# Road patrol robot for traffic police

## Who needs it
Traffic police want a presence at junctions through a whole shift. An upright, self-driving patrol robot on wheels photographs offences, speaks warnings and returns to its charger. Each order comes from one police authority, which may add a 0.5 kg camera beside the main ones.

## Size
- At most 1,450 mm long, 1,800 mm high and 160 kg
- At most 1,000 mm wide, also while turning
- 100 mm clear of the road at the lowest point

## Driving
- 6 km/h on the level; turns round in a 5 m circle
- Crosses 15 mm paving edges
- Climbs, descends and stands on 15° ramps, either way round, wet or dry
- 8 h on one charge, half of it driving
- 48 V, 1,400 W continuous

## Watching
- Main cameras at least 1.25 m above the road
- They follow a car all the way round without a break, and look from 45° down to 25° up

## People
- Touching someone ahead or behind stops it
- Anyone can stop it by hand
- One person can push it off the road without power
- A passer-by may twist the head without breaking it

## Environment and upkeep
- Outdoors all year; electronics to IP55
- Battery changed by hand with all wheels on

## Charging dock (exists)
- Three contact fingers, one above the other at 20 mm pitch, the middle one 390 mm above the ground
- Fingers are 10 mm wide and stand 200 mm out from the dock
- Parking error 30 mm to either side; 10 A

## Making
- 50 a year, in a small sheet-metal and machine shop
- No steel moulds
- Our edge tumbler takes pieces up to 300 mm; longer edges are finished by hand

---

## What the road asks for
At the 160 kg limit, a 15° ramp pulls with 160 × 9.81 × sin 15° = 406 N. Rolling adds about 30 N at 2 %. On wheels of 198 mm radius that is 86 N m at the axle. A quarter of the weight is 392 N per wheel. I estimate the robot at 130 kg, but a tally of its pieces may come nearer 146 kg, so I size at 160.

## Decisions

1. **Steered front wheels, driven rear axle.** Skid steering would save the linkage. But scrubbing four tyres round over an 800 mm wheelbase takes about 0.8 × 1,570 N × 0.4 m = 500 N m. Over the 574 mm track that is some 170 N m at the wheels of each side, against 86 N m for the whole ramp. With steering, the outer front wheel turns about 22°, and the circle over the tyres is about 4.5 m.

2. **One geared motor with a differential.** Two ungeared hub motors would each have to give 43 N m at walking pace. A 1 kW transaxle gives 3.2 × 32 × 0.85 = 87 N m from one motor and one driver. The gearing also lets a 6 N m motor brake hold 192 N m at the axle. The price is that one slipping wheel limits the other.

3. **Brakes on the front wheels too.** Facing down a wet ramp, the lightened rear tyres hold only an estimated 260 N. Two 20 N m front brakes add 2 × 20 / 0.198 = 202 N, making 462 N against 406 N. On steep falls the robot slows to 0.5 m/s and lets them drag, at 50 W each.

4. **Springs at all four wheels.** A rigid front axle on a centre pivot would keep four wheels down, but would pass a 15 mm edge straight to the mast. Front wishbones of 178 mm let the wheels drop 22 mm, and the rear arm 24 mm. A spacer in each damper ends their rise after 15 mm, which keeps the guard off the road. If a side skid lifts the inner wheels, the outer front spindle sees 785 × (0.8 × 0.198 − 0.022) = 107 N m, or 136 MPa in its 20 mm root. It is 42CrMo4, which yields at 750 MPa once quenched and tempered.

5. **One servo for both front wheels.** Turning 160 mm tyres at a standstill, 37 mm outside their king pins, takes about 42 N m for the pair. The servo gives 30 N m continuously and 50 N m for two seconds; a full sweep takes 1.3 s. At 50 N m the tie rods pull with 806 N, 30 mm below the output flange. That tilts its bearings with 24 N m of their 100. A pin in a curved slot stops the centre arm at 27°, 2° past full lock.

6. **Battery low, electronics above a sealed deck.** Carried 600 mm higher in the torso, the 21 kg battery would raise the centre of gravity by 21 × 600 / 146 = 86 mm. It lies between the axles and slides out through a door in either flank. Fifteen cased units could each have their own weatherproof box. Instead they share one room above a 3 mm aluminium deck with a wiper seal. Motors, brakes and battery below are bought to IP65.

7. **A mast carries the head; the shells carry only fittings.** Four slotted aluminium posts hold three shelves and the head plate. A load-bearing torso would have to be unloaded before every repair. Here the torso and skirt are split front and back, so each half comes off with the head in place.

8. **Endless pan, cameras tilting behind a window.** A cable loop would need unwinding: 6 s for each turn at 60°/s. A slip ring carries two Ethernet channels and power. The worm drive gives 5 N m, on two 6005 bearings. A twisting hand meets a slip clutch at 850 N × 0.3 × 2 × 21 mm = 11 N m, above the drive's peak of 8. Tilt gives 1.9 N m, and the extra camera needs 0.5 × 9.81 × 0.065 = 0.3 N m. Nodding the whole head would add a second moving weather joint.

9. **A rocking guard in front, a foam bumper behind.** A fixed guard would protect the nose but not the person. This one moves at about 30 N on its top bar, trips a switch after 9 mm and has 50 mm of travel. Stopping from full speed in 50 mm would take nearly 4 g, which tyres can't give. So lidar and ultrasonic sensors slow the robot to 0.25 m/s within a metre of anything.

10. **Charging strips above the bumper.** They lie 125 mm in front of the bumper's rear face, so the dock's 200 mm fingers reach them with 75 mm to spare. Each strip is 160 mm long and clear of screw heads for 30 mm of parking error plus the finger. The dampers' threaded collars set the ride height.

## How each family is made
- **Large shells:** vacuum-formed ABS, 5 mm thick. Hand-laid laminate would mean 8 × 50 = 400 lay-ups a year. Forming forbids undercuts, so nose and tail arches have 3° of draft, and the dish that clears the steered tyre is a separate bonded liner.
- **Lidar ledge, hatches, grille, charging block:** sintered nylon, for shapes that follow the curved skin.
- **Cheeks, face and neck collar:** printed resin, sanded and painted.
- **Frame:** welded 30 × 30 × 2 steel tube with laser-cut bulkheads. Suspension pin holes are reamed in line after welding.
- **Deck, shelves, yoke, camera cradle:** laser-cut 5052 aluminium, bent where needed, with bend radii that suit the sheet.
- **Hubs, spindles, pan housing:** turned, with both bearing seats of a housing in one bore.
- **Gears:** hobbed 7075 aluminium with brass pinions.
- **Bought:** wheels, transaxle, steering servo, dampers, brakes, battery, sensors and all electronics but two circuit boards.

## Cables
Cables cross the deck through three split rubber entries. The drive motor's lead hangs in a bow to follow the rear arm, and the camera leads hang in a loop behind the cradle. Three Bowden cables run from a quarter-turn handle on the tail to the brakes. Its switch keeps the drives off while the handle holds the brakes open.

## Assembly
1. Weld and coat the frame; fit steering, front suspension and rear axle.
2. Fit deck, mast, shelves and electronics.
3. Build the pan joint aside and screw it on the mast.
4. Fit the flanks, then battery and side panels, then guard rocker, nose, tail, bumper and guard.
5. Mount the wheels and build up the head.
6. Push on skirt back and front, fit the lidar, then torso back and front.

For a battery change, switch off, remove the side panels, unplug the pack, free both clamps and slide it out by its handles onto a trolley.

## Check against the brief
- **Length, height:** met; 1,299 and 1,625 mm.
- **Width:** met; 734 mm straight, about 860 mm at full lock.
- **Mass:** to be weighed; estimates are 130 to 146 kg.
- **Clearance:** met standing, with 130 mm. With the front at full bump and the rear fully extended, the guard keeps 133 − 16 − (16 + 24) × 181 / 800 = 108 mm before the tyres give under load. A front bump of 22 mm would leave 101, and the tyres give more than that 1 mm. At 1.5 bar they give an estimated 5 mm under 600 N, or 6 at the guard, so about 102 mm stays; to be measured. Wear of the 6 mm tread would leave 96, so the guard must sit higher, and so must the front bulkhead's lower edge, which would keep about 99.
- **Speed, circle:** met; 7 km/h and about 4.5 m.
- **Paving edges:** travel is just enough, with 15 mm; ride to be tested. Lifting both front wheels takes 785 × 76 / 183 = 326 N of the drive's 439.
- **Ramps:** to be tested climbing nose first, with only 87 N m against 86 at 160 kg, and standing nose down in the wet, with an estimated 462 N against 406. With 56 N to spare it rolls 160 × 0.25² / (2 × 56) = 0.09 m after a touch, and further while the brakes close. **Missed:** that is past the guard's 50 mm, so the front brakes must grow to what their tyres hold in the wet. Whether they then fit in the rims, and stop it within 50 mm, is still to be checked. **Missed:** backing up a wet ramp, where grip ends at an estimated 12°. Backing up a dry one needs a tyre grip of about 0.9, also to be tested. To ask the buyer: may it turn and climb nose first, which saves a second motor in front?
- **8 h:** to be tested. Half driving averages an estimated 210 W, or 9 h from a full 1,920 Wh. The shift takes 1,680 Wh, so a pack aged below 88 % falls short; a larger one, or when to replace it, is still to be settled.
- **48 V, 1,400 W:** met by a limit in the computer. At full load traction and steering would take 25 A and 4 A, and the equipment about 4 A with head and loudspeakers at rest: 33 A × 48 V = 1,584 W. So the computer reads the battery's voltage and current over CAN, and slows the robot once the total reaches 1,400 W; that is 29 A at 48 V, and less from a freshly charged pack. Traction keeps 1,400 − 8 × 48 = 1,016 W of its 1,200, which makes the steepest climb about 15 % slower.
- **Cameras:** met; 1,405 mm high, endless pan, 50° down to 30° up. **Missed** for the extra camera: the tilt drive can carry it and the cradle has a slot for its 1/4 inch screw, but both Ethernet channels are taken. The head needs a small network switch, whose place, fixing and leads are still to be worked out. The main cameras leave 90 − 25 − 22 = 43 mm between them, so each order's camera must be checked for width.
- **Stop on touch:** to be tested from 0.25 m/s, with an estimated 21 mm to stop. **Missed** from full speed, and for anyone beside the guard's 271 mm or the bumper's 360 mm, as the robot is 734 mm wide. Both must span the 860 mm that the front tyres take up at full lock, and a safety-rated scanner must do the slowing. The rear tyres leave the bumper's ends only 26 mm, so these must stand further out, by less than the 75 mm that the dock's fingers have to spare. The model that follows has none of the changes that this list still asks for, and can't be released without them, above all those to guard, bumper, scanner, front brakes and release handle.
- **Stop by hand:** met; two buttons are behind and a third is on the chest, 1,045 mm high and some 460 mm behind the guard's front. Without it, only a push on the guard would stop the robot from the front.
- **Pushing without power:** **missed.** A handle opens the brakes, but left open on a slope, it lets the robot run away. So letting go must close the brakes, and the handle must move up from 462 mm to where one pushes, its cables sealed where they cross the deck. Its lever and the cables' way up are still to be worked out, and the effort is to be tested with the larger front brakes, which pull harder on it. Nothing frees the steering either: whether a push can turn the wheels against the servo's 100:1 gearbox must be worked out, or a release added.
- **Twisted head:** to be tested; when the clutch slips at 11 N m, the gearbox sees 11 / 3 = 3.7. That is twice the motor's rated 1.8 N m, so the pan motor is bought with a gearbox that bears 5.
- **IP55:** to be tested; the ledge gasket's squeeze and the neck V-ring's grip are doubtful. So are the torso hatch's louvres, with only a filter behind them, the open drain notches in the deck's seal, and the waist, an open 0.8 mm lap. The waist needs a seal, the louvres a vent that keeps out a jet, and the notches valves that only let water out.
- **Outdoors all year:** not shown. LiFePO4 mustn't be charged below 0 °C and the pack has no heater, so it needs one. The heat in the closed room above the deck is also to be worked out.
- **Battery change:** met with wheels on, as the 218 mm pack passes a 230 mm door, though 21 kg is a heavy lift. A trolley 198 mm high, level with the floor tray, must take the weight; it isn't in the model yet.
- **Dock:** met on reach and parking error; contact to be tested, as the strips lie in 13 mm slots, which leave a finger 10 mm high only 1.5 mm up or down. The tread wears by more, so slots and strips must grow taller, or the collars be reset as it wears. 40 Ah at 10 A takes about 4 h.
- **50 a year, no steel moulds:** moulds met, as the shells are formed over wood or aluminium and other plastics are sintered, printed or cut; the shop's hours for 50 are still to be counted. Pieces over 300 mm, such as rails, deck, main bulkhead and floor tray, are brushed by hand.

Other weak spots: tyre clearances fall to an estimated 12 mm at the rear arches. The pan motor's driver may reach about 145 °C of its 150 °C if the head is held on a hot day, so the controller gives up a move that has been blocked for a second. The cleats' heat-set inserts need a pull test, and one cleat screw in the nose is hard to reach, so it needs a better way in for the key. The release handle may have to be built from a lever, cam and switch if none can be bought.

design.py (build123d, millimetres) builds the pieces and their assembly, and ends with product, the parts list, where each made piece names the folder of its shop programs. Its other words: bodies: what moves as one, the first standing still; joins: how the copies of a body hold; joints: a tree, each at 0 in the pose drawn; stops: copies that meet at the end of a range; loops: pins that close a linkage; couples: gears, screws, belts and cables; followers: pushed along until they touch; rolls: how it runs on the floor; springs: their two ends; cables: drawn only; order: each copy with the way it comes from, and how far; show: about six seconds of the product at work; along: threaded on before the wire is fixed; bends: pressed aside as the other moves; yearly: how many are made in a year; spec: the ratings, loads, sizes and flows of such a product; drives: what moves each axis; tools: tool points with their payload. Part 1 of 6:

FILE: design.py
"""Road patrol robot: steered front wheels, driven rear axle, formed shells, pan and tilt camera head.

x points forward, y to the robot's left; the origin lies on the floor midway between the axles.
"""
import math
from bisect import bisect
from collections import defaultdict, namedtuple
from contextlib import contextmanager
from functools import cache

from build123d import *


# ---- Stock
THIN, SHEET, PLATE, THICK = 1.9, 3.04, 4.76, 7.94
TUBE, TUBE_WALL = 30, 2
BEND_R = {THIN: 2.5, SHEET: 4, PLATE: 6}

# ---- Wheels: 16 x 6.50-8 turf tyres on 8 inch rims, four M10 on a 100 mm circle
AXLE_X, AXLE_Z, WHEEL_Y = 400, 198, 287
TYRE_W, TREAD_ROWS, TREAD_DEPTH, BEAD_D, BEAD_W, SPOKES = 160, 40, 6, 203, 124, 12
HUB_FACE_Y, HUB_PCD, HUB_PILOT, HUB_FLANGE, RIM_WEB = 305, 100, 58, 10, 15

# ---- Frame
KEEL_Y, KEEL_Z, POST_X, RAIL_Y, RAIL_Z, RAIL_ENDS, BOLT_Y = 40, 150, 130, 150, 505, (-420, 530), 85
SILL_TOP, FRAME_TOP = KEEL_Z + 1.5 * TUBE, RAIL_Z + TUBE / 2
DECK_TOP = FRAME_TOP + SHEET
BATTERY, PAD_T, PAD_SQUEEZE = (218, 380, 200), 3, 0.4
CLAMP_Z = SILL_TOP + SHEET + BATTERY[2] + PAD_T - PAD_SQUEEZE
CLAMP_Y, CLAMP_BOLT_X, CLAMP_BOLT_Z = 156, 97, 421

# ---- Front suspension and steering; sizes about the middle of the front axle
KING_Y, BALL_Z, PIVOT_Y = 250, 55, 72
PIVOT_X, PIVOT_L, PIVOT_D, PIN_D, END_PLAY, EYE_PLAY = -17, 152, 22, 12, 0.3, 0.4
FORK_W = PIVOT_L + 2 + 2 * END_PLAY
BULKHEADS = (AXLE_X + PIVOT_X - FORK_W / 2, AXLE_X + PIVOT_X + FORK_W / 2)  # their inner faces
REACH = KING_Y - PIVOT_Y
BALL_W, BALL_SPACER, ROD_END_OUT, UPRIGHT = 14, 3, 29, 30
STUD_SEAT, BLADE_W, BLADE_T, BLADE_BOLTS = 18, 30, 6, (36, 56)  # of a ball joint, from the middle of its ball
STEER_ARM, STEER_IN, STEER_FORK, STEER_LOCK, CENTRE_ARM_T = 62, 14, 15, 25, 20
STOP_ARM, STOP_PIN_D, STOP_PIN_L, STOP_SLOT_W, STOP_SLOT_TURN = 56, 12, 40, 14, STEER_LOCK + 1  # the steering's end stop, 2 degrees past full lock
TIE_Z = AXLE_Z + THICK / 2 + BALL_SPACER + BALL_W / 2
CENTRE_ARM_Z = TIE_Z + BALL_W / 2 + BALL_SPACER
SERVO_OUT = 19.5  # from the reducer's mounting face to its output flange
SERVO_Z = CENTRE_ARM_Z + CENTRE_ARM_T + SERVO_OUT
DAMPER_L, DAMPER_STROKE, DAMPER_BUMP, SPRING_SEATS = 165, 13, 8, (26, 135)  # a spacer inside ends the bump 5 mm sooner, to keep the guard off the road
DAMPER_X, DAMPER_Y, DAMPER_UP, DAMPER_LEAN = 15, 160, 24, 17
HUB_SPACER = 10

# ---- Rear suspension
SWING_X, ARM_W, ARM_H, PAD_X, PAD_BOLT_Z, SWING_CROSS_X = -175, 20, 40, 25, 33, -235
REAR_DAMPER_X, REAR_DAMPER_UP, REAR_DAMPER_LEAN, MOTOR_UP = -285, 36, 25, 115

# ---- Guard: x, y, z of the hoop's corners on the left
GUARD_D, RUNG_D, GUARD_R = 22, 20, 45
HOOP = [(478, 84, 144), (618, 84, 144), (664, 136, 370)]
RUNG_Z, FOOT_RUNG_X, GUARD_PLATE_X = (288, 211), 562, 493
GUARD_PIVOT_X, GUARD_SWING, GUARD_LEVER_H, GUARD_SPRING_UP, GUARD_SWITCH_UP, GUARD_SWITCH_Y = 508, 14, 43, 32, 21, -56  # heights over the pivot

# ---- Skin. Rows: height, front x, rear x, half width, fullness of the front, narrowing of the front
WALL = 5
BOND, PAINT, SEAM, TAPE = 0.15, 0.04, 2.2, 3  # foam tape is squeezed into every seam
WIDEST_X, PARTING_X = -18, -28  # skirt and torso part into front and back just behind their screws
REAR_FULLNESS, REAR_NARROWING = 3.1, 0.12
UPPER_ROWS = (
    (552, 605, -502, 327, 5.4, 0.08),
    (572, 601, -499, 322, 5.4, 0.08),
    (594, 584, -480, 292, 5, 0.11),
    (620, 562, -458, 262, 4.5, 0.14),
    (642, 550, -450, 253, 4.2, 0.17),
    (682, 516, -444, 249, 3.8, 0.24),
    (727, 450, -422, 244, 3.5, 0.3),
    (772, 374, -384, 235, 3.4, 0.32),
    (830, 292, -338, 221, 3.4, 0.3),
    (890, 248, -313, 212, 3.4, 0.27),
    (960, 210, -295, 203, 3.4, 0.23),
    (1060, 174, -276, 187, 3.4, 0.2),
    (1160, 142, -250, 164, 3.3, 0.2),
    (1260, 110, -216, 136, 3.2, 0.2),
)
LOWER_ROWS = ((120, 584, -481, 311, 5.4, 0.08), (600, 599, -496, 321, 5.4, 0.08))
RING_TURNS = [0, 12, 24, 33, 41, 49, 57, 66, 78, 90, 105, 120, 135, 150, 165, 180]
SKIRT_LEVELS = [552, 562, 572, 582, 594, 606, 616, 626, 638, 654, 675, 700, 725, 750, 775, 800, 820, 840, 860, 885]
TORSO_LEVELS = [780, 800, 820, 840, 865, 900, 945, 1000, 1060, 1125, 1190, 1260]
BELT_Z, BELT_H, BELT_SEAT, TUB_TOP, SKIRT_FOOT = 558, 18, 2.4, 558, 562.2
BELT_TAPE, BELT_TAPE_W, SEAL_DRAIN_TURNS = 6, 10, (33, 72, 110, 147)  # the tape is squeezed by 30 % between skirt and lower shells
WAIST_Z, WAIST_LAP, SKIRT_IN = 823, 15, WALL + 0.8  # the torso laps over the skirt
SHOULDER_Z, SHOULDER_SLOPE, SHOULDER_R = 1218, 6, 14
NOSE_BOTTOM, SILL_Z, EDGE_R = 163, 212, 10
NOSE_LINE = [(610, 520), (564, 345), (561, 302), (546, 271), (543, 229), (528, 196), (521, 100)]  # x, z
FRONT_ARCH = [(95, 100), (140, 431), (400, 490)]  # y, z: inner wall and ceiling, over the axle
REAR_ARCH = [(186, 100), (198, 452), (400, 474)]
FRONT_ARCH_FOOT, FRONT_ARCH_LEAN, REAR_ARCH_LEAN = 147, 26, 22
REAR_ARCH_FOOT = -162  # close behind the raised side panel, clear of the tyre at full bump
LINER_Y, LINER_UP, LINER_SAW, LINER_SPAN, LINER_DEEP = 255, 108, 95, 50, 18  # a dish in the leaning wall keeps 15 mm to the tyre at full lock and full bump
ARCH_DRAFT = 0.053  # in nose and tail the arches open by 3 degrees toward the ends
PANEL = [(104, 170), (244, 447), (-246, 447), (-136, 170)]  # x, z of the raised side panel's face
PANEL_ROOT_Y, PANEL_Y, PANEL_T, PANEL_BEVELS = 312, 335, 3, (20, 42, 10)
PANEL_SEAT = PANEL_Y - PANEL_T - BOND
PANEL_SLOT, PANEL_SLOT_AT = (100, 6), (-60, 227)
DOOR_HALF, DOOR_TOP, DOOR_R = 115, 430, 10  # the battery's way through a flank, behind the panel

# ---- Fittings on the skin
LIDAR_X, LIDAR_Z, LIDAR_D, LEDGE_D, LEDGE_Z, LEDGE_TOP, COVER_Z = 578, 706, 103, 126, 682, 712, (765, 801)
LEDGE_SCREW, LIDAR_BRACKET_X, PEDESTAL_X = (29, 658), 490, 558
LIDAR_LEAD_X, LIDAR_LEAD_Z, LEDGE_GASKET = -40, 680, (88, 74)
GRILLE, GRILLE_Z, SPEAKER_Y, BAFFLE_DEEP = (166, 92), 921, 40, 18
BADGE, BADGE_Z, BADGE_LENSES = (62, 94), 1143, {"Collar camera": (0, -16, 30), "Fisheye camera": (8, 26, 18), "Light sensor": (-15, 25, 8)}  # across, up, body
OVAL, OVAL_X, OVAL_Z = (98, 258), -80, 982
SHOULDER_CAMERA, MICROPHONE_Z = (-57, 1180), 765
BLUE_LAMP, RED_LAMP, LAMP_H = (138, 512, 132), (-163, 517, 110), 38  # x, z, length
SIDE_SONARS, NOSE_SONARS = [(293, 519), (319, 519), (-280, 525), (-306, 525)], (159, 462)  # x or y, z
SONAR_PAD, SONAR_PAD_T, SONAR_PITCH, BELT_SCREW_Y, BELT_SCREW_Z = (62, 32), 2, 26, (90, 220), 553
TAIL_SONAR_TURNS, TAIL_SONAR_Z = (154, 159), 535
WEDGE, WEDGE_HALF = [(598, 548), (634, 510), (596, 462)], 70  # x, z
INSERT, INSERT_T, INSERT_Z, HEADLAMP_Y = (286, 60), 4, 418, 112
SENSOR_HOLE = 18.26  # 23/32 inch
STAY_Z = (676, 800, 927, 1112)  # the four screws on each side
STOP_Z, FRONT_STOP_Z, SWITCH_Z, CHARGE_Z, STRIP_PITCH = 900, 1045, 462, 390, 20
DOCK_X, DOCK_Y = -477, 97  # where charging block and tail bumper bear on the frame
BUMPER, BUMPER_X, BUMPER_Z, BUMPER_BOLT_UP, RELEASE_TURN = (360, 60, 127), -497, 297, 40, 194  # width, height and depth
HATCH_Z, HATCH_SAW, HATCH_W, HATCH_T, HATCH_GAP, HATCH_SEAL = (1040, 750), 127, 162, 3.5, 4.2, 6  # a 5 inch hole saw

# ---- Mast and pan joint; heights in the joint count from the top of the head plate
MAST_X, MAST_L, MAST = (-110, 70), 615, 30
PAN_Z = DECK_TOP + MAST_L + PLATE
PAN_BEARINGS, PAN_FLANGE, PAN_PCD, PAN_BASE_PCD, SLIP_Z = (5, 47), 122, 44, 120, -56
PAN_MODULE, PAN_TEETH, TILT_MODULE, TILT_TEETH, BACKLASH = 1.5, (90, 30), 1, (92, 46), 0.1
PAN_CENTRES, TILT_CENTRES = PAN_MODULE * sum(PAN_TEETH) / 2, TILT_MODULE * sum(TILT_TEETH) / 2

# ---- Head; x counts from the pan axis
PAN_X, PAN_POSE = 20, -50
NECK_D, NECK_H, NECK_TOP, COLLAR_D, COLLAR_TOP = 134, 35, PAN_Z + PAN_FLANGE + 6, 214, 1226
COLLAR_JOINT, COLLAR_GAP, COLLAR_HOLE, COLLAR_THROAT, BRIM_D, BELL_TOP = 1226.5, 4.2, 108, 60, 148, 1246
TILT_X, TILT_Z, TILT_RANGE, CAMERA_Y = 34, 1405, [-50, 30], 45  # the view is clear from 55 degrees down to 35 up; brow and peak hide what lies above
YOKE_HALF, YOKE_FRONT, CRADLE_HALF, CRADLE_DROP = 82, 42, 78, 30
HEAD_HALF, HEAD_FRONT, HEAD_REAR, CHIN_Z, CHIN_REAR, NAPE_Z, NOTCH_HALF, NOTCH_H, HEAD_WALL = 125, 88, -176, 1245, -75, 1325, 78, 19, 3
FACE_HALF, FACE_X, FACE_Z, WINDOW, WINDOW_Z = 114, 106, 1274, (206, 162), 1379
CAP_X, CAP_Z, CAP_SLOPE, CAP_PLAN, CAP_R, CROWN_H, CROWN_SLOPE, PEAK_OUT = -48, 1476, 16, (336, 282), 138, 80, 14, 58
CAP_DRAFT = 0.053  # 3 degrees
EAR = [(6, 1416, 18), (-186, 1357, 27), (6, 1298, 18)]  # x, z, radius
CHEEK_SCREWS = [(-40, 1330), (-40, 1384), (-100, 1357)]  # two under the ear, one through it
CAP_SCREWS = [(x, y) for x in (-70, 40) for y in (-60, 60)]

# ---- Electrics
BOX_X, BOX, MOUNT_H, FAN_Y, BOX_WAY, CABLE_WAY = 270, (230, 280, 100), 15, 60, 40, 90
HEAD_BOARD, FUSE_BOARD, BOARD_T, STANDOFF_H = (100, 80), (100, 70), 1.6, 8


# ==== Features that many pieces share
X, Y, Z = Vector(1, 0, 0), Vector(0, 1, 0), Vector(0, 0, 1)
SIDES, FAR = (1, -1), (-2000, 2000)
CUT, KEEP = Mode.SUBTRACT, Mode.INTERSECT
PITCH = {3: 0.5, 4: 0.7, 5: 0.8, 6: 1, 8: 1.25, 10: 1.5, 12: 1.75, 16: 2}
NUT_HOLE, INSERT_HOLE = {4: 5.5, 5: 6.5}, 5
DOWEL_FIT = 0.02  # a dowel is this tight in one piece, and this loose in the other
CLEAR = {3: 3.4, 4: 4.5, 5: 5.5, 6: 6.6, 8: 9, 10: 11}
STEEL, STRONG, C45, ALU, ALU_SHEET = "mild steel S235", "structural steel S355", "steel C45", "aluminium 6061-T6", "aluminium 5052-H32"
BLACK, WHITE, YELLOW, DARK, ZINC, BARE = "black paint", "white paint", "#dfe470 paint", "#1c1e21 paint", "zinc steel", "aluminium"
PIECES = {}
Bore = namedtuple("Bore", "at along d depth kind")  # kind: drill, ream, seat (reamed, blind), tap, blind (tapped), or nut (a press nut at its far end)


def listed(entry, bores, threads):
    """Enters a piece in the parts list under its function's name."""
    def enter(make):
        folder = make.__name__[5:]
        found = [thread(h.d, PITCH[h.d], h.at, h.at + h.along * h.depth) for h in bores if h.kind in ("tap", "blind")] + list(threads)
        PIECES[folder.replace("_", " ").capitalize()] = {**({} if "bought" in entry else {"folder": folder}), **entry, **({"threads": found} if found else {})}
        return cache(make)
    return enter


def made(material, finish, bores=(), threads=(), **more):
    return listed({"material": material, "finish": finish, **more}, bores, threads)


def bought(name, material, finish, grams, bores=(), threads=(), **more):
    return listed({"bought": name, "material": material, "finish": finish, "grams": grams, **more}, bores, threads)


def standard(name):
    return listed({"bought": name}, (), ())


def thread(d, pitch, start, end, male=False):
    return {"male": male, "d": d, "pitch": pitch, "from": list(start), "to": list(end)}


def sin(angle):
    return math.sin(math.radians(angle))


def cos(angle):
    return math.cos(math.radians(angle))


def circle_of(count, d, z, start=45):
    return [(d / 2 * cos(start + 360 * k / count), d / 2 * sin(start + 360 * k / count), z) for k in range(count)]


def corners_of(length, width, z, x=0):
    return [(x + a * length / 2, b * width / 2, z) for a in SIDES for b in SIDES]


def side(point, s):
    return Vector(point.X, s * point.Y, point.Z)


def both_sides(half):
    """An outline that is symmetric about v, from its half at positive u."""
    return [*half, *[(-p[0], *p[1:]) for p in half[::-1]]]


def outline(points, plane=Plane.XY):
    """A sketch through corners (u, v) or (u, v, radius)."""
    clockwise = sum((b[0] - a[0]) * (b[1] + a[1]) for a, b in zip(points, [*points[1:], points[0]])) > 0
    with BuildSketch(plane) as sketch:
        Polygon(*[p[:2] for p in points[::-1 if clockwise else 1]], align=None)
        for p in points:
            if len(p) == 3:
                fillet(sketch.vertices().sort_by_distance((*p[:2], 0))[0], p[2])
    return sketch.sketch


def oblong(width, height, plane=Plane.XY, r=None):
    """A sketch of a rectangle with corners of radius r, or with round ends."""
    with BuildSketch(plane) as sketch:
        if r is None:
            SlotOverall(max(width, height), min(width, height), rotation=90 * (height > width))
        elif r:
            RectangleRounded(width, height, r)
        else:
            Rectangle(width, height)
    return sketch.sketch


def block(xs, ys, zs, r=0, mode=Mode.ADD):
    """A box between the given limits, its upright edges rounded by r."""
    plan = oblong(abs(xs[1] - xs[0]), abs(ys[1] - ys[0]), Plane((sum(xs) / 2, sum(ys) / 2, min(zs))), r)
    extrude(plan, abs(zs[1] - zs[0]), dir=Z, mode=mode)


def rods(d, starts, along, length, mode=Mode.ADD):
    add([Solid.make_cylinder(d / 2, length, Plane(Vector(p), z_dir=along)) for p in starts], mode=mode)


def holes(points, along, d, depth, kind="drill"):
    return [Bore(Vector(p), along, d, depth, kind) for p in points]


def nuts_under(points, d, t):
    """Holes for press nuts under a sheet that lies on the points."""
    return holes([Vector(p) + Z * t for p in points], -Z, NUT_HOLE[d], t, "nut")


def holes_in(plane, points, d, depth, kind="drill"):
    """Holes that enter at the plane and run along its normal."""
    return holes([plane.from_local_coords(tuple(p[:2])) for p in points], plane.z_dir, d, depth, kind)


def drill(bores):
    """Cuts the holes. A blind thread has three pitches of core hole and the drill's point under it."""
    tools = []
    for h in bores:
        at = Plane(h.at, z_dir=h.along)
        if h.kind == "blind":
            core, end = round(h.d - PITCH[h.d] + 0.01, 1) / 2, h.depth + 3 * PITCH[h.d]
            section = outline([(0, 0), (h.d / 2, 0), (h.d / 2, h.depth), (core, h.depth), (core, end), (0, end + 0.6 * core)], Plane.XZ)
            tools.append(Solid.revolve(section.face(), 360, Axis.Z).moved(at.location))
        else:
            tools.append(Solid.make_cylinder(h.d / 2, h.depth, at))
    if tools:
        add(tools, mode=CUT)


def stepped(start, *steps, edge=0.5, inside=False):
    """A turned contour (radius, z) from steps (diameter, z where it ends), chamfered at both ends."""
    points, z = [], start
    for d, end in steps:
        points += [(d / 2, z), (d / 2, end)]
        z = end
    first, last = edge if isinstance(edge, tuple) else (edge, edge)
    (ra, za), (rb, zb), way = points[0], points[-1], 1 if inside else -1
    return [(ra + way * first, za), (ra, za + first), *points[1:-1], (rb, zb - last), (rb + way * last, zb)]


def turn(outer, inner=None):
    """Revolves the section between an outer and an inner contour about z."""
    revolve(outline(outer + (inner or [(0, outer[0][1]), (0, outer[-1][1])])[::-1], Plane.XZ), Axis.Z)


def sleeve(bore, d, length, edge=0.3):
    return stepped(0, (d, length), edge=edge), stepped(0, (bore, length), edge=edge, inside=True)


def hexagon(across_flats, z, height):
    extrude(outline([p[:2] for p in circle_of(6, across_flats / cos(30), 0, 0)], Plane.XY.offset(z)), height, dir=Z)


def square_tube(length, width=TUBE, height=TUBE):
    """Welded steel tube along x, about its middle."""
    extrude(oblong(width, height, Plane.YZ, 3), length / 2, both=True)
    extrude(oblong(width - 2 * TUBE_WALL, height - 2 * TUBE_WALL, Plane.YZ, 1), length / 2, both=True, mode=CUT)


class Fold:
    """A bend of sheet that lies on a plane. It starts at a point, runs out in a direction, and folds up by the angle."""

    def __init__(self, start, out, angle, t, on=Plane.XY):
        out = on.x_dir * out.X + on.y_dir * out.Y
        self.root, self.angle, self.t = Plane(on.from_local_coords(start), out.cross(on.z_dir), on.z_dir), angle, t
        self.axis = Axis(self.root.origin + on.z_dir * (t + BEND_R[t] if angle > 0 else -BEND_R[t]), self.root.x_dir * math.copysign(1, angle))
        swing = Axis((0, 0, 0), self.axis.direction), abs(angle)
        self.flat = Plane(self.axis.position + (self.root.origin - self.axis.position).rotate(*swing), self.root.x_dir, on.z_dir.rotate(*swing))

    def flange(self, corners):
        """Adds the bend and the flange beyond it; the first and last corner lie on the bend."""
        a, b = corners[0][0], corners[-1][0]
        revolve(outline([(a, 0), (b, 0), (b, self.t), (a, self.t)], Plane(self.root.origin, self.root.x_dir, -self.root.y_dir)), self.axis, abs(self.angle))
        extrude(outline(corners, self.flat), self.t, dir=self.flat.z_dir)

    def tab(self, width, length, r=3):
        self.flange(both_sides([(width / 2, 0), (width / 2, length, r) if r else (width / 2, length)]))


def setback(t):
    """From the start of a square bend to the flange's outer face."""
    return BEND_R[t] + t


def tooth_gaps(module, teeth, z):
    """A sketch of the gaps of an involute gear of 20 degrees; one tooth points along x."""
    pitch, base = module * teeth / 2, module * teeth / 2 * cos(20)
    involute = lambda r: math.degrees(math.tan(a := math.acos(min(base / r, 1))) - a)
    half = lambda r: 90 / teeth + math.degrees(BACKLASH / 2 / pitch) + involute(r) - involute(pitch)
    root, tip = pitch - 1.25 * module, pitch + 1.1 * module
    flanks = [[(r * cos(half(r)), side * r * sin(half(r))) for r in (root, pitch, tip)] for side in SIDES]
    with BuildSketch() as gap:
        with BuildLine():
            for flank in flanks:
                ThreePointArc(*flank)
            Line(flanks[0][0], flanks[1][0])
            Line(flanks[0][2], flanks[1][2])
        make_face()
    with BuildSketch(Plane.XY.offset(z)) as gaps:
        with PolarLocations(0, teeth, 180 / teeth):
            add(gap.sketch)
    return gaps.sketch


def facing(at, way, across=None):
    """A place whose z points that way."""
    return Plane(origin=Vector(at), x_dir=across, z_dir=way).location


# ==== The skin
@cache
def row_at(rows, z):
    """The row at any height, on curves that never overshoot the given rows."""
    rates = [[(v - u) / (b[0] - a[0]) for u, v in zip(a, b)] for a, b in zip(rows, rows[1:])]
    slopes = [rates[0], *([2 * p * q / (p + q) if p * q > 0 else 0 for p, q in zip(a, b)] for a, b in zip(rates, rates[1:])), rates[-1]]
    k = min(max(bisect([r[0] for r in rows], z) - 1, 0), len(rows) - 2)
    h = rows[k + 1][0] - rows[k][0]
    t = (z - rows[k][0]) / h
    return [(1 + 2 * t) * (1 - t) ** 2 * a + t * (1 - t) ** 2 * h * p + t * t * (3 - 2 * t) * b + t * t * (t - 1) * h * q
            for a, b, p, q in zip(rows[k], rows[k + 1], slopes[k], slopes[k + 1])]


def skin_point(rows, z, angle):
    """The skin at height z; angle runs from 0 at the front through 90 at the left side."""
    _, front, rear, half, fullness, narrowing = row_at(rows, z)
    c, s = cos(angle), sin(angle)
    reach, n, k = (front - WIDEST_X, fullness, narrowing) if c > 0 else (WIDEST_X - rear, (2 * REAR_FULLNESS + fullness) / 3, REAR_NARROWING)
    r = (abs(c) ** n + abs(s) ** n) ** (-1 / n)
    return Vector(WIDEST_X + reach * r * c, half * r * s * (1 - k * (r * c) ** 2), z)


def skin_plane(rows, z, angle, inset=0):
    """The plane that touches the skin there: x level, y uphill, z outward."""
    along = skin_point(rows, z, angle + 0.2) - skin_point(rows, z, angle - 0.2)
    out = along.cross(skin_point(rows, z + 4, angle) - skin_point(rows, z - 4, angle)).normalized()
    return Plane(skin_point(rows, z, angle) - out * inset, along, out)


def skin_at(rows, z, x=None, y=None, side=1, inset=0):
    """That plane at a given x on one side, or at a given y on the front."""
    low, high = 0, 180 if y is None else 90
    for _ in range(24):
        p = skin_point(rows, z, angle := (low + high) / 2)
        low, high = (angle, high) if (p.X > x if y is None else p.Y < y) else (low, angle)
    return on_skin(rows, z, side * low, inset)


def on_skin(rows, z, angle, inset=0):
    """That plane, moved onto the outline that lies inset below the skin."""
    at = skin_plane(rows, z, angle)
    return Plane(skin_ring(rows, z, inset).closest_points(at.origin)[0], at.x_dir, at.z_dir)


@cache
def skin_ring(rows, z, inset, level=True):
    """The outline that lies inset below the skin at height z."""
    points = []
    for angle in RING_TURNS:
        at = skin_plane(rows, z, angle)
        flat = Vector(at.z_dir.X, at.z_dir.Y, 0)
        points.append(at.origin - (flat / flat.length ** 2 if level else at.z_dir) * inset)
    ends = [Y * (points[1].Y / RING_TURNS[1]), Y * (-points[-2].Y / (180 - RING_TURNS[-2]))]
    left = Edge.make_spline(points, ends, parameters=RING_TURNS, scale=False)
    right = Edge.make_spline([Vector(p.X, -p.Y, p.Z) for p in points[::-1]], ends[::-1], parameters=[180 - t for t in RING_TURNS[::-1]], scale=False)
    return Wire([left, right])


def skin_loft(rows, levels, inset):
    """The solid that lies inset below the skin."""
    return Solid.make_loft([skin_ring(rows, z, inset, z in (levels[0], levels[-1])) for z in levels])


def hollow(outer, inner):
    """The wall between two forms, open at their level ends."""
    ends = [s.faces().filter_by(Plane.XY).sort_by(Axis.Z) for s in (outer, inner)]
    sides = [f for s, caps in zip((outer, inner), ends) for f in s.faces() if f not in caps]
    return Solid(Shell(sides + [Face(a.outer_wire(), [b.outer_wire()]) for a, b in zip(*ends)]))


SHOULDER = Plane((0, 0, SHOULDER_Z)).rotated((0, SHOULDER_SLOPE, 0))


@cache
def torso_form(inset):
    with BuildPart() as form:
        add(skin_loft(UPPER_ROWS, TORSO_LEVELS, inset))
        split(bisect_by=SHOULDER.offset(-inset), keep=Keep.BOTTOM)
        fillet(form.faces().sort_by(Axis.Z)[-1].edges(), SHOULDER_R - inset)
    return form.part


@cache
def skirt_form(inset):
    return skin_loft(UPPER_ROWS, SKIRT_LEVELS, SKIRT_IN + inset)


def shifted(line, by):
    """An open line of corners, moved square to itself toward its left."""
    ways = [(Vector(b) - Vector(a)).normalized() for a, b in zip(line, line[1:])]
    moved = [Vector(p) + Z.cross(a + b) * (by / (1 + a.dot(b))) for p, a, b in zip(line, [ways[0], *ways], [*ways, ways[-1]])]
    return [(p.X, p.Y) for p in moved]


def arch_wall(foot, lean):
    """The leaning wall of a left wheel arch; its x runs up the wall."""
    way = math.copysign(1, foot)
    return Plane((foot, PANEL_ROOT_Y, SILL_Z), (way * sin(lean), 0, cos(lean)), (way * cos(lean), 0.05, -sin(lean)))


def wheel_arch(line, cove, foot, lean, inset, draft):
    """The room for a left wheel: inner wall, cove and ceiling, and a leaning wall toward the side panel."""
    way = math.copysign(1, foot)
    run = Vector(way, -draft, draft)
    low, corner, out = shifted(line, inset)
    wall = arch_wall(foot, lean).offset(-inset)
    with BuildPart() as arch:
        extrude(outline([low, (*corner, cove + inset), out, (out[0], low[1])], Plane((X * way - run) * AXLE_X, Y, X)), 700, dir=run.normalized())
        split(bisect_by=wall)
        end = arch.faces().filter_by(wall)[0]
        fillet([e for e in end.edges() if e.center().Y < out[0] - 1 and e.center().Z > low[1] + 1], min(cove - 10, 70) + inset)
    return arch.part


@cache
def tub_form(inset, draft=ARCH_DRAFT):
    """The lower body as one solid, without its side panels."""
    nose = shifted(NOSE_LINE, -inset)
    arches = [wheel_arch(FRONT_ARCH, 100, FRONT_ARCH_FOOT, FRONT_ARCH_LEAN, inset, draft), wheel_arch(REAR_ARCH, 50, REAR_ARCH_FOOT, REAR_ARCH_LEAN, inset, draft)]
    with BuildPart() as form:
        add(skin_loft(LOWER_ROWS, [r[0] for r in LOWER_ROWS], inset))
        steps = [(*p, 40 + inset * way) for p, way in zip(nose[1:-1], (1, -1, 1, -1, 1))]
        extrude(outline([nose[0], *steps, nose[-1], (700, 100), (700, 520)], Plane.XZ), 400, both=True, mode=CUT)
        whole = form.part
        add(arches + [a.mirror(Plane.XZ) for a in arches], mode=CUT)
        lips = [e for e in new_edges(whole, *arches, *[a.mirror(Plane.XZ) for a in arches], combined=form.part) if e.center().Z > LOWER_ROWS[0][0] + 1]
        fillet(lips, EDGE_R - inset)
    return form.part


@cache
def flank_form(inset):
    """The lower body with the raised panel of its left side."""
    with BuildPart() as form:
        block((-AXLE_X, AXLE_X), (PANEL_ROOT_Y - 16, PANEL_SEAT - inset), (PANEL[0][1], BELT_Z))
        for (xa, za), (xb, zb), bevel in zip(PANEL, PANEL[1:], PANEL_BEVELS):
            out = Vector(zb - za, 0, xa - xb).normalized() + Y * math.tan(math.radians(bevel))
            split(bisect_by=Plane((xa, PANEL_Y, za), z_dir=out).offset(-inset), keep=Keep.BOTTOM)
        fillet([e for e in form.edges() if e.center().Y > PANEL_ROOT_Y - 10 and e.center().Z > SILL_Z], EDGE_R - 2 - inset)
        add(tub_form(inset, 0))
    return form.part


def patch(form, sketch, way, outer, inner):
    """The part of a skin that lies under the sketch, between two insets."""
    extrude(sketch, 60, dir=way, both=True)
    add(form(outer), mode=KEEP)
    add(form(inner), mode=CUT)


def skin_holes(planes, d):
    """Holes that a drill or hole saw cuts square through a shell."""
    return [Bore(p.origin + p.z_dir * (0.5 + d / 20), -p.z_dir, d, WALL + 2 + d / 5, "drill") for p in planes]


# ==== Shells
STAYS = [[skin_plane(UPPER_ROWS, z, 90 * s, SKIRT_IN * (z < WAIST_Z)) for s in SIDES] for z in STAY_Z]
GRILLE_AT, BADGE_AT = skin_plane(UPPER_ROWS, GRILLE_Z, 0), skin_plane(UPPER_ROWS, BADGE_Z, 0)
MICROPHONE_AT, LEDGE_AT = skin_plane(UPPER_ROWS, MICROPHONE_Z, 0, SKIRT_IN), skin_plane(UPPER_ROWS, LEDGE_SCREW[1] + 15, 0, SKIRT_IN)
CAMERAS_AT = [skin_at(UPPER_ROWS, SHOULDER_CAMERA[1], SHOULDER_CAMERA[0], side=s) for s in SIDES] + [skin_plane(UPPER_ROWS, SHOULDER_CAMERA[1], 180)]  # the rear one
STOPS_AT = [skin_plane(UPPER_ROWS, STOP_Z, 170 * s) for s in SIDES]
FRONT_STOP_AT = skin_plane(UPPER_ROWS, FRONT_STOP_Z, 0)  # between grille and collar fitting
LAMPS_AT = {s: [skin_at(LOWER_ROWS, z, x, side=s) for x, z, _ in (BLUE_LAMP, RED_LAMP)] for s in SIDES}
SIDE_SONARS_AT = {s: [skin_at(LOWER_ROWS, z, x, side=s) for x, z in SIDE_SONARS] for s in SIDES}
SONAR_PADS_AT = [skin_at(LOWER_ROWS, NOSE_SONARS[1], y=NOSE_SONARS[0], side=s) for s in SIDES]
TAIL_SONARS_AT = [on_skin(LOWER_ROWS, TAIL_SONAR_Z, s * angle) for s in SIDES for angle in TAIL_SONAR_TURNS]
BELT_SCREWS_AT = {"Nose": [skin_at(LOWER_ROWS, BELT_SCREW_Z, y=y, side=s) for s in SIDES for y in BELT_SCREW_Y],
                  "Tail": [on_skin(LOWER_ROWS, BELT_SCREW_Z, s * angle) for s in SIDES for angle in (146, 164)]}
CHARGE_AT, SWITCH_AT = [skin_plane(LOWER_ROWS, z, 180) for z in (CHARGE_Z, SWITCH_Z)]
SWITCH_SCREWS, RELEASE_SCREWS = corners_of(48, 48, 0), corners_of(36, 48, 0)
RELEASE_AT = on_skin(LOWER_ROWS, SWITCH_Z, RELEASE_TURN)


def slope_plane(upper, lower, z=None):
    """The plane of a front face between two corners (x, z), at height z or at its middle."""
    t = 0.5 if z is None else (z - lower[1]) / (upper[1] - lower[1])
    return Plane((lower[0] + t * (upper[0] - lower[0]), 0, lower[1] + t * (upper[1] - lower[1])), Y, (upper[1] - lower[1], 0, lower[0] - upper[0]))


def beside(plane, u=0, v=0, w=0):
    return Plane(plane.from_local_coords((u, v, w)), plane.x_dir, plane.z_dir)


class Hatch:
    """A row of hole saw cuts in the back of a shell, under a cover on a foam seal"""

    def __init__(self, form, at, cuts):
        self.form, self.at, self.span = form, at, cuts[-1] - cuts[0]
        r, skin = (HATCH_SAW + HATCH_W) / 4, form(0)
        spots = [(s * (cuts[-1] + r * cos(35)), k * r * sin(35)) for s in SIDES for k in SIDES] + [(0, k * r) for k in SIDES]
        self.screws = [Plane(p, z_dir=out) for spot in spots for p, out in skin.find_intersection_points(Axis(beside(at, *spot, 20).origin, -at.z_dir))[:1]]
        self.opening = holes([beside(at, u, 0, 10).origin for u in cuts], -at.z_dir, HATCH_SAW - 2 * PAINT, 60)
        self.holes = skin_holes(self.screws, INSERT_HOLE)

    def plan(self, width):
        return oblong(self.span + width, width, self.at)

    def cover(self):
        """Its bosses stop on the shell when the seal is squeezed by 30%."""
        patch(self.form, self.plan(HATCH_W), self.at.z_dir, -HATCH_GAP - HATCH_T, -HATCH_GAP)
        for p in self.screws:
            rods(9, [p.offset(BOND).origin], p.z_dir, HATCH_BOSS - BOND)
            drill(holes_in(p, [(0, 0)], CLEAR[4], HATCH_BOSS))

    def seal(self):
        patch(self.form, self.plan(HATCH_W - 1) - self.plan(HATCH_SAW + 1), self.at.z_dir, -HATCH_SEAL, -BOND)
        drill(skin_holes([p.offset(HATCH_SEAL) for p in self.screws], 9))


HATCH_BOSS = HATCH_GAP + HATCH_T + 1
HATCHES = {"Torso": Hatch(torso_form, Plane(skin_plane(UPPER_ROWS, HATCH_Z[0], 180).location * Rot(0, 0, 90)), (-32, 32)),
           "Skirt": Hatch(skirt_form, skin_plane(UPPER_ROWS, HATCH_Z[1], 180, SKIRT_IN), (-56, 0, 56))}


def cleat_place(plane):
    return Plane(plane.origin * 1 + Z * (DECK_TOP - plane.origin.Z), Vector(plane.z_dir.X, plane.z_dir.Y, 0), Z).location


CLEAT_L, CLEAT_H, CLEAT_T, CLEAT_SCREW, CLEAT_IN = 59, 22, 16, 51, WALL + 0.18
CLEAT_HOLE, CLEAT_INSERT = 9, (6.4, 8.5)  # the holes in deck and frame let a cleat lie 2 mm off in any direction
CLEATS = {"Nose": [cleat_place(skin_at(LOWER_ROWS, DECK_TOP, y=50, side=s, inset=WALL + 0.08)) for s in SIDES]
          + [cleat_place(skin_at(LOWER_ROWS, DECK_TOP, 450, side=s, inset=CLEAT_IN + 0.1)) for s in SIDES],
          "Tail": [cleat_place(on_skin(LOWER_ROWS, DECK_TOP, angle * s, CLEAT_IN + sag)) for angle, sag in ((172, -0.08), (140, 0.4)) for s in SIDES],
          **{name: [cleat_place(skin_at(LOWER_ROWS, DECK_TOP, x, side=s, inset=CLEAT_IN)) for x in (-350, -45, 360)] for name, s in (("Left flank", 1), ("Right flank", -1))}}
# A second row of cleats holds the lower edges of flanks and nose
OUTRIGGER_X, OUTRIGGER_Z, CHIN_CLEAT_Y, CHIN_CLEAT_Z = (POST_X, -POST_X - 20), 275, 30, 236
LOW_CLEATS = {"Nose": [Pos(slope_plane(*NOSE_LINE[3:5], CHIN_CLEAT_Z).origin.X - WALL, s * CHIN_CLEAT_Y, CHIN_CLEAT_Z) for s in SIDES], "Tail": [],
              **{name: [facing((x, s * (PANEL_SEAT - WALL - BOND), OUTRIGGER_Z), Z, Y * s) for x in OUTRIGGER_X] for name, s in (("Left flank", 1), ("Right flank", -1))}}


def key_holes(cleats):
    """In a wheel arch, under the cleats' screws"""
    return holes([(at * Pos(-CLEAT_SCREW, 0, -100)).position for at in cleats], Z, 18, 60)


KEY_HOLES = {s: key_holes(CLEATS[name][::2]) for name, s in (("Left flank", 1), ("Right flank", -1))}
NOSE_SONARS_AT = [beside(at, s * k * SONAR_PITCH / 2) for s, at in zip(SIDES, SONAR_PADS_AT) for k in (-1, 1)]
LEDGE_WAYS = [*holes([(540, s * LEDGE_SCREW[0], LEDGE_SCREW[1]) for s in SIDES], -X, 14, 28),
              *skin_holes([skin_plane(UPPER_ROWS, LIDAR_LEAD_Z + 6, 0, SKIRT_IN)], 18)]  # the last for the lidar's plug
DOCK_LEVELS, TERMINAL_U = (CHARGE_Z, BUMPER_Z + BUMPER_BOLT_UP), 50
DOCK_BOSSES, BUMPER_BOSSES = [[Vector(DOCK_X, s * DOCK_Y, z) for s in SIDES] for z in DOCK_LEVELS]
BUMPER_AT = Plane((BUMPER_X, 0, BUMPER_Z), -Y, -X)
INSERT_AT, NUMBER_AT, RANGER_AT = slope_plane(*NOSE_LINE[:2], INSERT_Z), slope_plane(*WEDGE[:2]), slope_plane(*WEDGE[1:])
ARM_HOLES = {s: holes([(AXLE_X - 8, s * 220, z) for z in (AXLE_Z + 124, AXLE_Z - 8)], -Y * s, 210, 140) for s in SIDES}
AXLE_HOLES = {s: holes([(-AXLE_X, s * 205, AXLE_Z + 10)], -Y * s, 89, 40) for s in SIDES}
SPEAKER_BORE, DRAIN_FALL = 56, 10  # a drain runs downhill from the lowest point of each port, through baffle, torso and grille
SPEAKER_DRAINS = holes([beside(GRILLE_AT, s * SPEAKER_Y, 4 - SPEAKER_BORE / 2, 2 - BAFFLE_DEEP).origin for s in SIDES], Vector(cos(DRAIN_FALL), 0, -sin(DRAIN_FALL)), 5, 32)
TORSO_HOLES = [*skin_holes(STAYS[2] + STAYS[3], CLEAR[5]), *skin_holes([FRONT_STOP_AT], 22.5), *SPEAKER_DRAINS, *skin_holes([beside(GRILLE_AT, s * SPEAKER_Y) for s in SIDES], 54),
               *[h for u, v, d in BADGE_LENSES.values() for h in skin_holes([beside(BADGE_AT, u, v)], d + 2)],
               *holes([(PAN_X, 0, SHOULDER_Z + 8)], -Z, COLLAR_HOLE - 2 * PAINT, 30)]  # the last is open to the seam, and lets the neck collar's stem out
TORSO_BACK_HOLES = [*skin_holes(CAMERAS_AT, SENSOR_HOLE), *skin_holes(STOPS_AT, 22.5), *HATCHES["Torso"].holes]
SKIRT_HOLES = [*skin_holes(STAYS[0] + STAYS[1], CLEAR[5]), *LEDGE_WAYS, *skin_holes([MICROPHONE_AT], 10.2)]
NOSE_HOLES = [*skin_holes(NOSE_SONARS_AT, SENSOR_HOLE), *skin_holes([beside(INSERT_AT, s * HEADLAMP_Y) for s in SIDES], 35),
              *skin_holes([skin_plane(LOWER_ROWS, WEDGE[1][1] + 8, 0)], 20), *skin_holes(BELT_SCREWS_AT["Nose"], 2.3), *key_holes(CLEATS["Nose"][2:])]
LINER_AT = beside(arch_wall(FRONT_ARCH_FOOT, FRONT_ARCH_LEAN), LINER_UP, PANEL_ROOT_Y - LINER_Y)
LINER_HOLES = {s: holes([side(beside(LINER_AT, k * LINER_SPAN / 2, 0, 2).origin, s) for k in (-1, 0, 1)], -side(LINER_AT.z_dir, s), LINER_SAW - 2 * PAINT, WALL + 4) for s in SIDES}
FLANK_HOLES = {s: [*AXLE_HOLES[s], *LINER_HOLES[s], *KEY_HOLES[s], *skin_holes(SIDE_SONARS_AT[s], SENSOR_HOLE), *skin_holes(LAMPS_AT[s], 12.2)] for s in SIDES}
TAIL_HOLES = [*AXLE_HOLES[1], *AXLE_HOLES[-1], *skin_holes([beside(CHARGE_AT, TERMINAL_U)], 60), *skin_holes(BELT_SCREWS_AT["Tail"], 2.3),
              *skin_holes([SWITCH_AT], 35), *skin_holes([beside(SWITCH_AT, *p) for p in SWITCH_SCREWS], CLEAR[4]),
              *skin_holes([RELEASE_AT], 20), *skin_holes([beside(RELEASE_AT, *p) for p in RELEASE_SCREWS], CLEAR[4]),
              *skin_holes(TAIL_SONARS_AT, SENSOR_HOLE), *holes([p - X * 12 for p in DOCK_BOSSES + BUMPER_BOSSES], X, 15, 12), *holes([BUMPER_AT.origin], X, 15, 20)]


@cache
def tub_wall():
    return hollow(tub_form(0), tub_form(WALL))


FRONT_HALF, BACK_HALF = (PARTING_X + SEAM / 2, FAR[1]), (FAR[0], PARTING_X - SEAM / 2)
PARTING_TAPE = (BACK_HALF[1], BACK_HALF[1] + TAPE)
TORSO_ZS, SKIRT_ZS = (WAIST_Z, FAR[1]), (SKIRT_FOOT, WAIST_Z + WAIST_LAP)


def wall_of(form, xs, zs, bores=(), ys=FAR):
    """What lies of the upper body's wall between these limits."""
    with BuildPart() as wall:
        add(hollow(form(0), form(WALL)))
        block(xs, ys, zs, mode=KEEP)
        drill(bores)
    return wall.part


@made("ABS", YELLOW)
def make_torso():
    return wall_of(torso_form, FRONT_HALF, TORSO_ZS, TORSO_HOLES)


@made("ABS", YELLOW)
def make_torso_back():
    return wall_of(torso_form, BACK_HALF, TORSO_ZS, TORSO_BACK_HOLES + HATCHES["Torso"].opening)


@made("ABS", WHITE)
def make_skirt():
    return wall_of(skirt_form, FRONT_HALF, SKIRT_ZS, SKIRT_HOLES)


@made("ABS", WHITE)
def make_skirt_back():
    return wall_of(skirt_form, BACK_HALF, SKIRT_ZS, HATCHES["Skirt"].holes + HATCHES["Skirt"].opening)


SEAM_TAPE, FLANK_TAPE = "self-adhesive closed-cell PE foam tape 5 x 3, white, by the metre", 70


@bought(SEAM_TAPE, "foam", "white foam", 2)
def make_torso_seam_seal():
    return wall_of(torso_form, PARTING_TAPE, TORSO_ZS)


@bought(SEAM_TAPE, "foam", "white foam", 0.6)
def make_skirt_seam_seal():
    return wall_of(skirt_form, PARTING_TAPE, SKIRT_ZS, ys=(0, FAR[1]))


@bought(SEAM_TAPE, "foam", "white foam", 0.1)
def make_flank_seam_seal():  # from the deck's seal up to the belt strip
    with BuildPart() as seal:
        block((-SEAM / 2, TAPE - SEAM / 2), (-WALL / 2, WALL / 2), (-FLANK_TAPE, 0))
    return seal.part


LAP_T, LAP_GAP, LAP_LEAN = 3, 0.17, {"Skirt": 0, "Torso": 0.5}


@made("ABS", "white plastic")
def make_lap_tab():  # bonded inside a back half; reaches under the front half and its screw
    with BuildPart() as tab:
        block((-9, 34), (-10, 10), (0, LAP_T), 4)
        drill(holes([(0, 0, 0)], Z, 6, LAP_T))
    return tab.part


@made("ABS", WHITE)
def make_nose():
    with BuildPart() as nose:
        add(tub_wall())
        drill(NOSE_HOLES)
        block((AXLE_X + SEAM / 2, FAR[1]), FAR, (NOSE_BOTTOM, TUB_TOP), mode=KEEP)
        drill(ARM_HOLES[1] + ARM_HOLES[-1])
    return nose.part


@made("ABS", WHITE)
def make_tail():
    with BuildPart() as tail:
        add(tub_wall())
        drill(TAIL_HOLES)
        block((FAR[0], -AXLE_X - SEAM / 2), FAR, (SILL_Z, TUB_TOP), mode=KEEP)
    return tail.part


@made("ABS", WHITE)
def make_left_flank():
    with BuildPart() as flank:
        add(hollow(flank_form(0), flank_form(WALL)))
        block((SEAM / 2 - AXLE_X, AXLE_X - SEAM / 2), (0, FAR[1]), (SILL_Z, TUB_TOP), mode=KEEP)
        drill(FLANK_HOLES[1] + ARM_HOLES[1])
        extrude(outline(both_sides([(DOOR_HALF, SILL_Z - 20), (DOOR_HALF, DOOR_TOP, DOOR_R)]), Plane.XZ.offset(-PANEL_Y)), 12, mode=CUT)
    return flank.part


def mirrored(piece):
    with BuildPart() as other:
        add(piece)
        mirror(about=Plane.XZ, mode=Mode.REPLACE)
    return other.part


@made("ABS", WHITE)
def make_right_flank():
    return mirrored(make_left_flank())


@made("PA12", WHITE)
def make_left_arch_liner():
    """Bonded into the corner behind its opening in the flank: formed with it, the dish would lock the shell on its tool."""
    t = 2.5
    plan = lambda out: oblong(LINER_SPAN + LINER_SAW + 2 * out, LINER_SAW + 2 * out, LINER_AT)
    floor = lambda part: part.faces().sort_by(Axis((0, 0, 0), LINER_AT.z_dir))[0].edges()
    with BuildPart() as dish:
        extrude(plan(0), -LINER_DEEP)
        fillet(floor(dish), 9)
    with BuildPart() as liner:
        extrude(plan(t), -LINER_DEEP - t)
        fillet(floor(liner), 9 + t)
        extrude(plan(8), -WALL - t)
        add(dish.part, mode=CUT)
        add(tub_form(WALL + BOND, 0), mode=KEEP)
    return liner.part


@made("PA12", WHITE)
def make_right_arch_liner():
    return mirrored(make_left_arch_liner())


# The belt strip is plain trim in two lengths. Each is bonded along its half of the skirt and hangs down over the lower shells, so that the rain runs off outside the joint
BELT_STRIP, BELT_SEAL = "solid EPDM rubbing strip, D-section 18 x 5, by the metre", "self-adhesive soft closed-cell EPDM foam tape 10 x 6, by the metre"
BELT_FRONT, BELT_BACK = (PARTING_X, FAR[1]), (FAR[0], PARTING_X)


def belt_ring(inset, z):
    return Face(skin_ring(LOWER_ROWS, BELT_Z, inset)).moved(Pos(0, 0, z - BELT_Z))


def belt_strip(xs, seats):
    with BuildPart() as skirt:
        add(skirt_form(-BOND / 2))
        split(bisect_by=Plane.XY.offset(SKIRT_FOOT))
    with BuildPart() as strip:
        loft([belt_ring(-2, BELT_Z - BELT_H / 2), belt_ring(-5, BELT_Z), belt_ring(-1, BELT_Z + BELT_H / 2)])
        extrude(belt_ring(-0.1, SKIRT_FOOT), BELT_H, dir=-Z, mode=CUT)
        add(skirt.part, mode=CUT)
        block((xs[0] + 0.9, xs[1] - 0.9), FAR, FAR, mode=KEEP)
        for start, d in ((BELT_SEAT, 5.6), (-1, 3)):
            drill([h for p in seats for h in holes_in(p.offset(start), [(0, 0)], d, 5)])
    return strip.part


def belt_seal(xs):
    with BuildPart() as seal:
        extrude(belt_ring(0, SKIRT_FOOT), BELT_TAPE, dir=-Z)
        extrude(belt_ring(BELT_TAPE_W, SKIRT_FOOT), BELT_TAPE, dir=-Z, mode=CUT)
        block(xs, FAR, FAR, mode=KEEP)
    return seal.part


@bought(BELT_STRIP, "rubber EPDM", "black rubber", 150)
def make_belt_strip():
    return belt_strip(BELT_FRONT, BELT_SCREWS_AT["Nose"])


@bought(BELT_STRIP, "rubber EPDM", "black rubber", 120)
def make_back_belt_strip():
    return belt_strip(BELT_BACK, BELT_SCREWS_AT["Tail"])


@bought(BELT_SEAL, "foam", "black foam", 13)
def make_belt_seal():
    return belt_seal(BELT_FRONT)


@bought(BELT_SEAL, "foam", "black foam", 11)
def make_back_belt_seal():
    return belt_seal(BELT_BACK)

def cleat_for(lean, height=CLEAT_H):
    """Bonded inside a lower shell that leans out so far over its height, while the shell lies in its drilling jig. It is screwed to the frame from below,
    into an insert whose head bears on the cleat's top"""
    with BuildPart() as cleat:
        extrude(outline([(-CLEAT_L, 0), (0, 0), (lean, height), (-4, height), (-20, CLEAT_T, 10), (-CLEAT_L, CLEAT_T, 2)], Plane.XZ), 14, both=True)
        drill(holes([(-CLEAT_SCREW, 0, 0)], Z, CLEAT_INSERT[0], CLEAT_T))
    return cleat.part


@made("ABS", "white plastic")
def make_shell_cleat():
    """Its top is set flush with the shell's trimmed edge, which gives the belt its gap."""
    return cleat_for(0.75, round(TUB_TOP - DECK_TOP))


@made("ABS", "white plastic")
def make_sill_cleat():
    return cleat_for(0)


@made("ABS", "white plastic")
def make_chin_cleat():
    return cleat_for(1.6)


@made("ABS", WHITE)
def make_side_panel():
    """The face of a flank's raised panel is the battery door: it hooks in at the top, and is screwed to the floor tray from below."""
    with BuildPart() as panel:
        extrude(outline([(*p, 4) for p in shifted(PANEL, 4)]), PANEL_T)
        split(bisect_by=Plane.ZX.offset(SILL_Z))
        extrude(oblong(*PANEL_SLOT, Plane((*PANEL_SLOT_AT, 0))), PANEL_T, mode=CUT)
    return panel.part


@made("PA12", "white plastic")
def make_panel_hook():
    behind = -WALL - 0.4
    with BuildPart() as hook:
        extrude(outline([(0, -26), (0, -1), (behind, -1), (behind, 3), (behind - 2, 7), (-11, 7), (-11, -10), (-4, -26)], Plane.XZ), 15, both=True)
    return hook.part


FOOT_SCREWS, FOOT_KNEE, FOOT_RISE = [(s * 50, 204, 0) for s in SIDES], 222, 10


@made(ALU_SHEET, "light grey paint")
def make_panel_foot():  # bonded behind a side panel
    half, run = DOOR_HALF - 3, (PANEL_SEAT - FOOT_KNEE - setback(THIN)) / cos(FOOT_RISE)
    with BuildPart() as foot:
        extrude(outline(both_sides([(half, 192, 4), (half, FOOT_KNEE)])), THIN)
        ramp = Fold((0, FOOT_KNEE), Y, FOOT_RISE, THIN)
        ramp.tab(2 * half, run, 0)
        Fold((0, run), Y, 90 - FOOT_RISE, THIN, ramp.flat).tab(2 * half, 36)
        drill(holes(FOOT_SCREWS, Z, 6.6, THIN))
    return foot.part


# ==== Fittings of the torso
@made("PA12", "#30363d paint")
def make_chest_grille():
    with BuildPart() as grooves:
        extrude([oblong(GRILLE[0] - 12, 1.4, beside(GRILLE_AT, 0, 4 * k), 0).face() for k in range(-10, 11)], 20, both=True)
        add(torso_form(-2.2), mode=CUT)
    with BuildPart() as panel:
        patch(torso_form, oblong(*GRILLE, GRILLE_AT, 6), GRILLE_AT.z_dir, -3, -BOND)
        add(grooves.part, mode=CUT)
        extrude([oblong(64, 2, beside(GRILLE_AT, s * SPEAKER_Y, 8 * k), 0).face() for s in SIDES for k in range(-3, 4)], 20, both=True, mode=CUT)
        drill(SPEAKER_DRAINS)
    return panel.part


LOUVRE, LOUVRE_LIP_R = (3, 44), 0.6


@made("PA12", YELLOW)
def make_torso_hatch():  # to the head board, amplifier and slip ring; its louvres let warm air out and shed rain
    at = HATCHES["Torso"].at
    with BuildPart() as hatch:
        HATCHES["Torso"].cover()
        slant = (at.z_dir - at.x_dir * 1.2).normalized()
        extrude([oblong(*LOUVRE, beside(at, u, s * 26, HATCH_GAP), 0).face() for s in SIDES for u in range(-36, 60, 9)], 12, dir=slant, both=True, mode=CUT)
        slopes = hatch.faces().filter_by(Plane(at.origin, z_dir=slant.cross(at.y_dir)))
        fillet([f.edges().sort_by(Axis(at.origin, slant * -f.normal_at().dot(at.z_dir)))[-1] for f in slopes], LOUVRE_LIP_R)
    return hatch.part


@made("PA12", WHITE)
def make_skirt_hatch():  # to the fuses, contactor, safety relay and traction driver
    with BuildPart() as hatch:
        HATCHES["Skirt"].cover()
    return hatch.part


FOAM_TAPE = "self-adhesive closed-cell EPDM foam tape 16 x 6, by the metre"


@bought(FOAM_TAPE, "foam", "black foam", 8)
def make_torso_hatch_seal():
    with BuildPart() as seal:
        HATCHES["Torso"].seal()
    return seal.part


@bought("self-adhesive water-repellent filter mat for IP55 louvres, 4 mm, cut from the roll", "foam", "dark grey foam", 4)
def make_louvre_filter():
    hatch = HATCHES["Torso"]
    with BuildPart() as mat:
        patch(torso_form, hatch.plan(HATCH_SAW - 1), hatch.at.z_dir, BOND - HATCH_GAP, -BOND)
    return mat.part


@bought(FOAM_TAPE, "foam", "black foam", 8)
def make_skirt_hatch_seal():
    with BuildPart() as seal:
        HATCHES["Skirt"].seal()
    return seal.part


SPEAKERS_AT = [beside(GRILLE_AT, s * SPEAKER_Y, 0, -BAFFLE_DEEP) for s in SIDES]
SPEAKER_SCREWS, SPEAKER_GASKET_D = corners_of(53, 53, 0), 65


@made("PA12", DARK)
def make_speaker_baffle():  # its paint seals the sintered nylon
    with BuildPart() as baffle:
        extrude(oblong(152, 82, GRILLE_AT.offset(-BAFFLE_DEEP), 6), BAFFLE_DEEP)
        add(torso_form(WALL + BOND), mode=KEEP)
        for at in SPEAKERS_AT:
            drill(holes_in(at, [(0, 0)], SPEAKER_BORE, BAFFLE_DEEP) + holes_in(at, [(0, 0)], SPEAKER_GASKET_D + 0.4, SEAM) + holes_in(at, SPEAKER_SCREWS, 2.3, 8))
        drill(SPEAKER_DRAINS)
    return baffle.part


@bought("self-adhesive closed-cell EPDM loudspeaker gasket 65 x 56 x 3", "foam", "black foam", 0.4)
def make_speaker_gasket():
    return plain_ring(SPEAKER_BORE, SPEAKER_GASKET_D, TAPE)


@bought("weatherproof loudspeaker, 66 mm square frame, 4 ohm 10 W", "zinc steel", "black plastic", 140)
def make_loudspeaker():
    with BuildPart() as speaker:
        block((-33, 33), (-33, 33), (-2.5, 0), 6)
        turn([(22, -35), (22, -20), (18, -20), (30, -2.5)])
        revolve(outline([(0, 0), (28, 0), (9, -12), (0, -8)], Plane.XZ), Axis.Z, mode=CUT)
        drill(holes(SPEAKER_SCREWS, -Z, 3.6, 3))
    return speaker.part


@made("PA12", DARK)
def make_collar_fitting():
    with BuildPart() as fitting:
        extrude(oblong(*BADGE, BADGE_AT.offset(4)), -15)
        fillet(fitting.faces().sort_by(Axis((0, 0, 0), BADGE_AT.z_dir))[-1].edges(), 2)
        add(torso_form(-BOND), mode=CUT)
        drill([h for u, v, d in BADGE_LENSES.values() for h in holes_in(BADGE_AT.offset(-5), [(u, v)], d + 0.5, 10)])
    return fitting.part


def panel_unit(bezel, high, neck, deep, lens=0):
    """A round unit that goes through a panel from the front: bezel on z = 0, with a domed lens."""
    face = [(lens / 2, high), (lens / 2, high - 1), (lens / 4, high + 0.5, lens / 2), (0.5, high + 0.8)] if lens else []
    turn([(3, -deep - 6), (3, -deep), (neck / 2, -deep), (neck / 2, 0), (bezel / 2, 0), (bezel / 2, high, 1.2), *(face or [(1, high)])])


@bought("panel-mount IP camera, 30 mm body, 12 V 3 W, IP67", "aluminium", "steel", 90)
def make_collar_camera():
    with BuildPart() as camera:
        panel_unit(40, 4, 30, 40, 26)
    return camera.part


@bought("flush fisheye camera, 18 mm body, 12 V 1 W, IP67", "aluminium", "dark grey plastic", 25)
def make_fisheye_camera():
    with BuildPart() as camera:
        panel_unit(26, 4, 18, 22, 14)
    return camera.part


@bought("day and night light sensor for a camera, 8 mm body, 12 V, IP67", "pc", "#6a7078 plastic", 4)
def make_light_sensor():
    with BuildPart() as sensor:
        panel_unit(13, 3, 8, 14, 7)
    return sensor.part


OVAL_AT = skin_at(UPPER_ROWS, OVAL_Z, OVAL_X)
OVAL_SEAL = "self-adhesive EPDM sealing strip 4.5 x 3, 0.62 m"


@bought(OVAL_SEAL, "rubber EPDM", "black rubber", 9)
def make_left_oval_seal():
    with BuildPart() as seal:
        patch(torso_form, oblong(*OVAL, OVAL_AT) - oblong(OVAL[0] - 9, OVAL[1] - 9, OVAL_AT), OVAL_AT.z_dir, -3, -BOND)
    return seal.part


@bought(OVAL_SEAL, "rubber EPDM", "black rubber", 9)
def make_right_oval_seal():
    return mirrored(make_left_oval_seal())


@made("PA12", WHITE)
def make_left_oval_cover():
    with BuildPart() as cover:
        patch(torso_form, oblong(OVAL[0] - 10, OVAL[1] - 10, OVAL_AT), OVAL_AT.z_dir, -3, -BOND)
    return cover.part


@made("PA12", WHITE)
def make_right_oval_cover():
    return mirrored(make_left_oval_cover())
